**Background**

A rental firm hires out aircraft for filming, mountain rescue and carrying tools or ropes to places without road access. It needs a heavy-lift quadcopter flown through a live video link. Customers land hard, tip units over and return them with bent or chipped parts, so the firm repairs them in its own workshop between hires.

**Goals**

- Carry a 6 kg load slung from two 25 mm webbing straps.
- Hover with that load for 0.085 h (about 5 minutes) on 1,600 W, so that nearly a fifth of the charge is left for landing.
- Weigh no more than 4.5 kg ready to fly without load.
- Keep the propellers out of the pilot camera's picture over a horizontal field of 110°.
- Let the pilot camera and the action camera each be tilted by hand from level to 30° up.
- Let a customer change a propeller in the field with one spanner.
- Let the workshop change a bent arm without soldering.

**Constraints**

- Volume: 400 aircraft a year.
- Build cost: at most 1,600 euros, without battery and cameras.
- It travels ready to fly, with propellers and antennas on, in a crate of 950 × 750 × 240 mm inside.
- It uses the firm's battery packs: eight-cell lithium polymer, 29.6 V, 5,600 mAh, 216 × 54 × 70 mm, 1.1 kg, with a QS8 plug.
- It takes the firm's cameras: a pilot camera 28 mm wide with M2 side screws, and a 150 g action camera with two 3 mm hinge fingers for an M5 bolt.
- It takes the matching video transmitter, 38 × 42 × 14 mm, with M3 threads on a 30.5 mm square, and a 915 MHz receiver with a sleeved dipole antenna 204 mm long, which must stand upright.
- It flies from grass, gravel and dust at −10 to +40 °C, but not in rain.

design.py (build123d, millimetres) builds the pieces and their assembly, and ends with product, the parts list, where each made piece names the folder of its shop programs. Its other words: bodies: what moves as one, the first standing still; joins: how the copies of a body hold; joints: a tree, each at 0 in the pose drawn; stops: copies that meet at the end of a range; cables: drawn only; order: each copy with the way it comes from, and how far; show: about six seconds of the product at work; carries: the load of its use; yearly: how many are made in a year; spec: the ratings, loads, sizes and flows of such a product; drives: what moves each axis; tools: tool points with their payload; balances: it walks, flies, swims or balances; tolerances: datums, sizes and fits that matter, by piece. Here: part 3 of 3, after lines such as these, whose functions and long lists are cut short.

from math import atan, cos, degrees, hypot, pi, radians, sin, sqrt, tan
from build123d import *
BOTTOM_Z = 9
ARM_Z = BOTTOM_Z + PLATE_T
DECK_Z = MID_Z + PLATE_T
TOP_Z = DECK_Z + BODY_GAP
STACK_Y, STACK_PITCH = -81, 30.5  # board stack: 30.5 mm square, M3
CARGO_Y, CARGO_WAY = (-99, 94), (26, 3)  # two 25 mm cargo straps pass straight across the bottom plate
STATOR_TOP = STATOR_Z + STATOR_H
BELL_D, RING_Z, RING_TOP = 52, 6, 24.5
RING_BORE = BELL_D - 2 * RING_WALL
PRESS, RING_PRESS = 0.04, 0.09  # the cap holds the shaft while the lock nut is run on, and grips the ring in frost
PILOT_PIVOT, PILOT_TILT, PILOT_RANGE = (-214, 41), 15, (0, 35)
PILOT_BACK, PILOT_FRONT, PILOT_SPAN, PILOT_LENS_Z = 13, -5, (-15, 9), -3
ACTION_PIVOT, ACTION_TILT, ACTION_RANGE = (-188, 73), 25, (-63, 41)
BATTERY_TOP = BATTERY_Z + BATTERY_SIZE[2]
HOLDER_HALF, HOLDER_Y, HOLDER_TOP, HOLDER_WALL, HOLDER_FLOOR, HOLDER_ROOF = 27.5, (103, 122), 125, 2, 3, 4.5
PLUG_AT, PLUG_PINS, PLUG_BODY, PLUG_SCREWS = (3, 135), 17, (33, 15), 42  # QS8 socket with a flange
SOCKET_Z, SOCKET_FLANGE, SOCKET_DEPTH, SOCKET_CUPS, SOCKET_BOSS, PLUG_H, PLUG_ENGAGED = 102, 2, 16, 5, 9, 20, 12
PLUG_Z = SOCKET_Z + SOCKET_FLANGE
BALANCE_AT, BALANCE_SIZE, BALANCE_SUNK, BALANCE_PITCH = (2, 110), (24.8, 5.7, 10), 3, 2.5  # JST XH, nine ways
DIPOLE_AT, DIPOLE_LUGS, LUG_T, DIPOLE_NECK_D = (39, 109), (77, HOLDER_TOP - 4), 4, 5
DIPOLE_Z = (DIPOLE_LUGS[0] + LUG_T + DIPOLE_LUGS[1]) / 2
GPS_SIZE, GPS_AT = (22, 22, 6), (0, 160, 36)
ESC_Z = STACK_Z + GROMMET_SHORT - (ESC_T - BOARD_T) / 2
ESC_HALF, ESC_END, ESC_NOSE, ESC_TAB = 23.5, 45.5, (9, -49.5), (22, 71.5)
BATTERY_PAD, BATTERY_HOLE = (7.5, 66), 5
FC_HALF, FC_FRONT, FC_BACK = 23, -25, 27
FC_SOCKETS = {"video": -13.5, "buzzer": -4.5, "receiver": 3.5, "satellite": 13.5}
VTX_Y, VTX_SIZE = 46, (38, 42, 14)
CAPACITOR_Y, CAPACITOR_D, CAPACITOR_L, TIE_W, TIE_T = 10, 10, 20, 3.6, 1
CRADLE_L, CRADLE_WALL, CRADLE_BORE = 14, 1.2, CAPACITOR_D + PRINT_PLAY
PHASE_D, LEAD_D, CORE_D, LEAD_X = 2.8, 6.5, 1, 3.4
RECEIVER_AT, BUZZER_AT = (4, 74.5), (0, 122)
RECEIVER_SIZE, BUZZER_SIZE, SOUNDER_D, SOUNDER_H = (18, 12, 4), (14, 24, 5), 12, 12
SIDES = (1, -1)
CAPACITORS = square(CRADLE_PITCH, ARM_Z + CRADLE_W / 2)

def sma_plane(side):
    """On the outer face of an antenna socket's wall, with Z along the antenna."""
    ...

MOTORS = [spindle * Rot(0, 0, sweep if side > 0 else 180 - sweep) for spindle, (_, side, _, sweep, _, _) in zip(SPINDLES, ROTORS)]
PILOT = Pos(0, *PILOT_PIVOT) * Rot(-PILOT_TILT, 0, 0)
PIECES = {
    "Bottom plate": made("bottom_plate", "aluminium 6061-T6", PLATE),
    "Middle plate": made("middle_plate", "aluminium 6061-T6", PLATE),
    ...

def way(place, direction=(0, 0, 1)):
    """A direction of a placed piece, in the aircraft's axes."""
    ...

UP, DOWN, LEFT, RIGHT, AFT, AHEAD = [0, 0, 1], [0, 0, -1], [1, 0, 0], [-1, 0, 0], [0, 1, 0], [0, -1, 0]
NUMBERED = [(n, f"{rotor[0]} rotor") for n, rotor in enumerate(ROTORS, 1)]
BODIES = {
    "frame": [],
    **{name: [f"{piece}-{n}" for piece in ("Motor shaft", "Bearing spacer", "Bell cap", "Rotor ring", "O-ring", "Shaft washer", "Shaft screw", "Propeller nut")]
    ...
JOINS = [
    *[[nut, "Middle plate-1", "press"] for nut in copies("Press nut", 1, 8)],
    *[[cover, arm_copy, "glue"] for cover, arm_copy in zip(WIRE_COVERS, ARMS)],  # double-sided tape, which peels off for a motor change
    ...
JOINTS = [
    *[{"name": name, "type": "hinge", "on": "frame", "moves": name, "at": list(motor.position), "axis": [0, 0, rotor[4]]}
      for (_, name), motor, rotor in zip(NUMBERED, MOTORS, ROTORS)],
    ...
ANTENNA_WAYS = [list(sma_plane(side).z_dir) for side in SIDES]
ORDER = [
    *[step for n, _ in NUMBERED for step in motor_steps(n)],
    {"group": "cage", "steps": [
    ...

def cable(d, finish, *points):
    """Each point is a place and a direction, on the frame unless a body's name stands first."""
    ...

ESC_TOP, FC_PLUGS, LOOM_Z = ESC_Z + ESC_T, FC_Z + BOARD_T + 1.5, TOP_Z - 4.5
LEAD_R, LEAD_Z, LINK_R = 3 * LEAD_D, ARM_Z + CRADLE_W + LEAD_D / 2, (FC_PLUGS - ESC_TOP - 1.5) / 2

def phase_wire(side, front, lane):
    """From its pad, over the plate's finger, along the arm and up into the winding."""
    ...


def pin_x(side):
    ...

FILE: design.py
def main_lead(side, finish):
    """From its pad, through the cradle's clamp, under the top plate and up the tower."""
    return cable(LEAD_D, finish, ((side * BATTERY_PAD[0], STACK_Y + BATTERY_PAD[1], ESC_TOP + LEAD_D / 2), (-side * 0.4, 1, 0.5)),
                 *(((side * LEAD_X, y, LEAD_Z), AFT) for y in (CAPACITOR_Y - CRADLE_L / 2, 84)), ((side * (LEAD_X + 1), 116, TOP_Z + 1), (side * 0.1, 0.75, 0.65)),
                 ((pin_x(side), PLUG_AT[1], SOCKET_Z - SOCKET_DEPTH - SOCKET_CUPS), UP))


def battery_lead(side, finish):
    """Fine-stranded silicone wire in a half circle. Its straight ends raise the loop, so that the plug lifts clear of the socket at the same radius"""
    x, y, top = pin_x(side), PLUG_AT[1], PLUG_Z + PLUG_H
    z = (BATTERY_TOP + top + PLUG_ENGAGED + 1) / 2
    start = PLUG_AT[0] + side * (LEAD_X + 1)
    return cable(LEAD_D, finish, ((start, y - 2 * LEAD_R, BATTERY_TOP), UP), ((start, y - 2 * LEAD_R, z), UP),
                 (((start + x) / 2, y - LEAD_R, z + LEAD_R), ((x - start) / (2 * LEAD_R), 1, 0)), ((x, y, z), DOWN), ((x, y, top), DOWN))


def balance_core(k):
    (x, y), z, r = BALANCE_AT, HOLDER_TOP - BALANCE_SUNK + BALANCE_SIZE[2], 5
    return cable(CORE_D, "black rubber", ((x + k * CORE_D, y - 2 * r, BATTERY_TOP), UP), ((x + k * CORE_D, y - 2 * r, z), UP),
                 ((x + k * (CORE_D + BALANCE_PITCH) / 2, y - r, z + r), AFT), ((x + k * BALANCE_PITCH, y, z), DOWN))


def capacitor_lead(x, z, side, finish):
    """Sleeved, to the underside of the battery's pad."""
    return cable(1.2, finish, ((x + side * 2.5, CAPACITOR_Y + CRADLE_L / 2 - CAPACITOR_L, z), (0, -1, 0.2 * side - 0.7 * (z > DECK_Z))),
                 ((side * BATTERY_PAD[0], STACK_Y + BATTERY_PAD[1], ESC_Z - 0.6), (0, -0.4, 1)))


def loom(colours, *points):
    """Thin cores side by side, at the pitch of their plug."""
    return [cable(CORE_D, f"{colour} rubber", *[((x + (k - (len(colours) - 1) / 2) * CORE_D, y, z), heading) for (x, y, z), heading in points])
            for k, colour in enumerate(colours)]


def from_controller(socket_name):
    return (FC_SOCKETS[socket_name], STACK_Y + FC_BACK, FC_PLUGS), AFT


VTX_FRONT, VTX_BACK = VTX_Y - VTX_SIZE[1] / 2, VTX_Y + VTX_SIZE[1] / 2

CABLES = [
    *[phase_wire(side, front, lane) for front in (True, False) for side in SIDES for lane in (-1, 0, 1)],
    main_lead(1, "#d02a48 rubber"), main_lead(-1, "black rubber"), battery_lead(1, "#d02a48 rubber"), battery_lead(-1, "black rubber"),
    *[balance_core(k) for k in range(-4, 5)],
    *[capacitor_lead(x, z, side, finish) for x, z in CAPACITORS for side, finish in ((1, "red rubber"), (-1, "black rubber"))],
    *loom(("red", "black", *["white"] * 4, "yellow", "green"), ((0, STACK_Y + ESC_NOSE[1], FC_PLUGS - 2 * LINK_R), AHEAD),
          ((0, STACK_Y + ESC_NOSE[1] - LINK_R, FC_PLUGS - LINK_R), UP), ((0, STACK_Y + ESC_NOSE[1], FC_PLUGS), AFT), ((0, STACK_Y + FC_FRONT, FC_PLUGS), AFT)),
    cable(2, "black rubber", ("pilot camera", (PILOT * Pos(0, PILOT_BACK, -6)).position, way(PILOT, AFT)), ((0, -180, 34), AFT), ((0, -135, LOOM_Z), AFT),
          ((0, -20, LOOM_Z), AFT), ((0, CAPACITOR_Y, LOOM_Z), AFT), ((13, 21, 38), (0.3, 0.2, -1)), ((14, VTX_FRONT, 21), (0, 1, -0.6))),
    *loom(("white", "yellow", "black", "red"), from_controller("video"), ((-10, -10, LOOM_Z), AFT), ((-10, CAPACITOR_Y + 2, LOOM_Z), AFT), ((-12, 21, 36), DOWN),
          ((-12, VTX_FRONT, 21), (0, 1, -0.6))),
    *loom(("black", "yellow", "red"), from_controller("buzzer"), ((-5, -20, LOOM_Z), AFT), ((-5, CAPACITOR_Y + 4, LOOM_Z), AFT), ((-11, 45, 40), (-0.1, 1, -0.3)),
          ((-4, 92, 26), (0.1, 1, -0.4)), ((BUZZER_AT[0] - 3, BUZZER_AT[1] - BUZZER_SIZE[1] / 2, ARM_Z + 3), (0, 1, -0.5))),
    *loom(("white", "yellow", "black", "red"), from_controller("receiver"), ((4.5, -20, LOOM_Z), AFT), ((4.5, CAPACITOR_Y + 8, LOOM_Z), AFT), ((10, 55, 36), (0, 1, -0.4)),
          ((*RECEIVER_AT, ARM_Z + RECEIVER_SIZE[2]), DOWN)),
    *loom(("white", "yellow", "black", "red"), from_controller("satellite"), ((10, -10, LOOM_Z), AFT), ((10, CAPACITOR_Y + 4, LOOM_Z), AFT), ((16, 40, 38), (0, 1, -0.4)),
          ((15, 60, 31), AFT), ((9.5, 80, 29), (-0.25, 1, 0)), ((1.5, 112, 29), (-0.15, 1, 0)), ((0, 143, 26), (0, 1, -0.05)), ((0, GPS_AT[1] - 5, GPS_AT[2]), UP)),
    *[cable(1.8, "black rubber", ((side * 10, VTX_BACK, 21), AFT), ((side * 8.5, 105, 23), (0, 1, 0.15)),
            ((sma_plane(side).location * Pos(0, 0, -11)).position, out)) for side, out in zip(SIDES, ANTENNA_WAYS)],
    cable(1.2, "black rubber", ((DIPOLE_AT[0] - 4.5, DIPOLE_AT[1], DIPOLE_Z), RIGHT), ((HOLDER_HALF - 2, DIPOLE_AT[1], DIPOLE_Z), RIGHT),
          ((20, DIPOLE_AT[1], DIPOLE_Z - 6), DOWN), ((6, 108, 68), DOWN), ((7.5, 106.5, TOP_Z + 1), (0.2, -0.1, -1)), ((11, 100, 44), (0.1, -0.6, -0.8)), ((12, RECEIVER_AT[1] + RECEIVER_SIZE[1] / 2, ARM_Z + 2), AHEAD)),
]

RATED_TORQUE, PEAK_TORQUE, PEAK_RPM, PEAK_THRUST, PAYLOAD_KG = 0.55, 1.1, 9600, 51, 6
spin = lambda turns: {name: 360 * turns for _, name in NUMBERED}

product = {
    "name": "GHC 13 heavy-lift FPV quadcopter",
    "yearly": 400,
    "pieces": PIECES,
    "bodies": BODIES,
    "joins": JOINS,
    "joints": JOINTS,
    "stops": [{"joint": "pilot camera tilt", "at": end - PILOT_TILT, "between": ["Camera screw-3", "Left cheek-1"]} for end in PILOT_RANGE],
    "drives": [{"joint": name, "by": [f"Stator core-{n}", f"Rotor ring-{n}"], "rated": RATED_TORQUE, "peak": PEAK_TORQUE, "speed": 6 * PEAK_RPM, "brake": False}
               for n, name in NUMBERED],
    "tools": [{"on": "Bottom plate-1", "at": [0, sum(CARGO_Y) / 2, BOTTOM_Z], "payload_kg": PAYLOAD_KG}],
    "carries": [{"on": ["Bottom plate-1"], "newtons": round(9.81 * PAYLOAD_KG)}],
    "tolerances": {"Bell cap": {"features": [{"at": [(RING_BORE + RING_PRESS) / 2, 0, (STATOR_TOP + RING_TOP) / 2], "size": "h7"}]},
                   "Rotor ring": {"features": [{"at": [RING_BORE / 2, 0, (STATOR_TOP + RING_TOP) / 2], "size": "H7"}]}},
    "balances": True,
    "cables": CABLES,
    "order": ORDER,
    "show": [{"move": {"pilot camera tilt": -PILOT_TILT, "action camera tilt": -ACTION_TILT}, "seconds": 0.8},
             {"move": {"pilot camera tilt": PILOT_RANGE[1] - PILOT_TILT, "action camera tilt": 10}, "seconds": 1},
             {"move": {"pilot camera tilt": 0, "action camera tilt": 0, **spin(1)}, "seconds": 1.2},
             {"move": spin(8), "seconds": 3, "steady": True}],
    "spec": {"grams": 3350, "volts": 29.6, "watts": 1600, "run_hours": 0.085,
             "loads": [{"on": f"Motor base-{n}", "newtons": PEAK_THRUST, "way": UP, "at": list(MOTORS[n - 1].position)} for n in (1, 3)]},
}
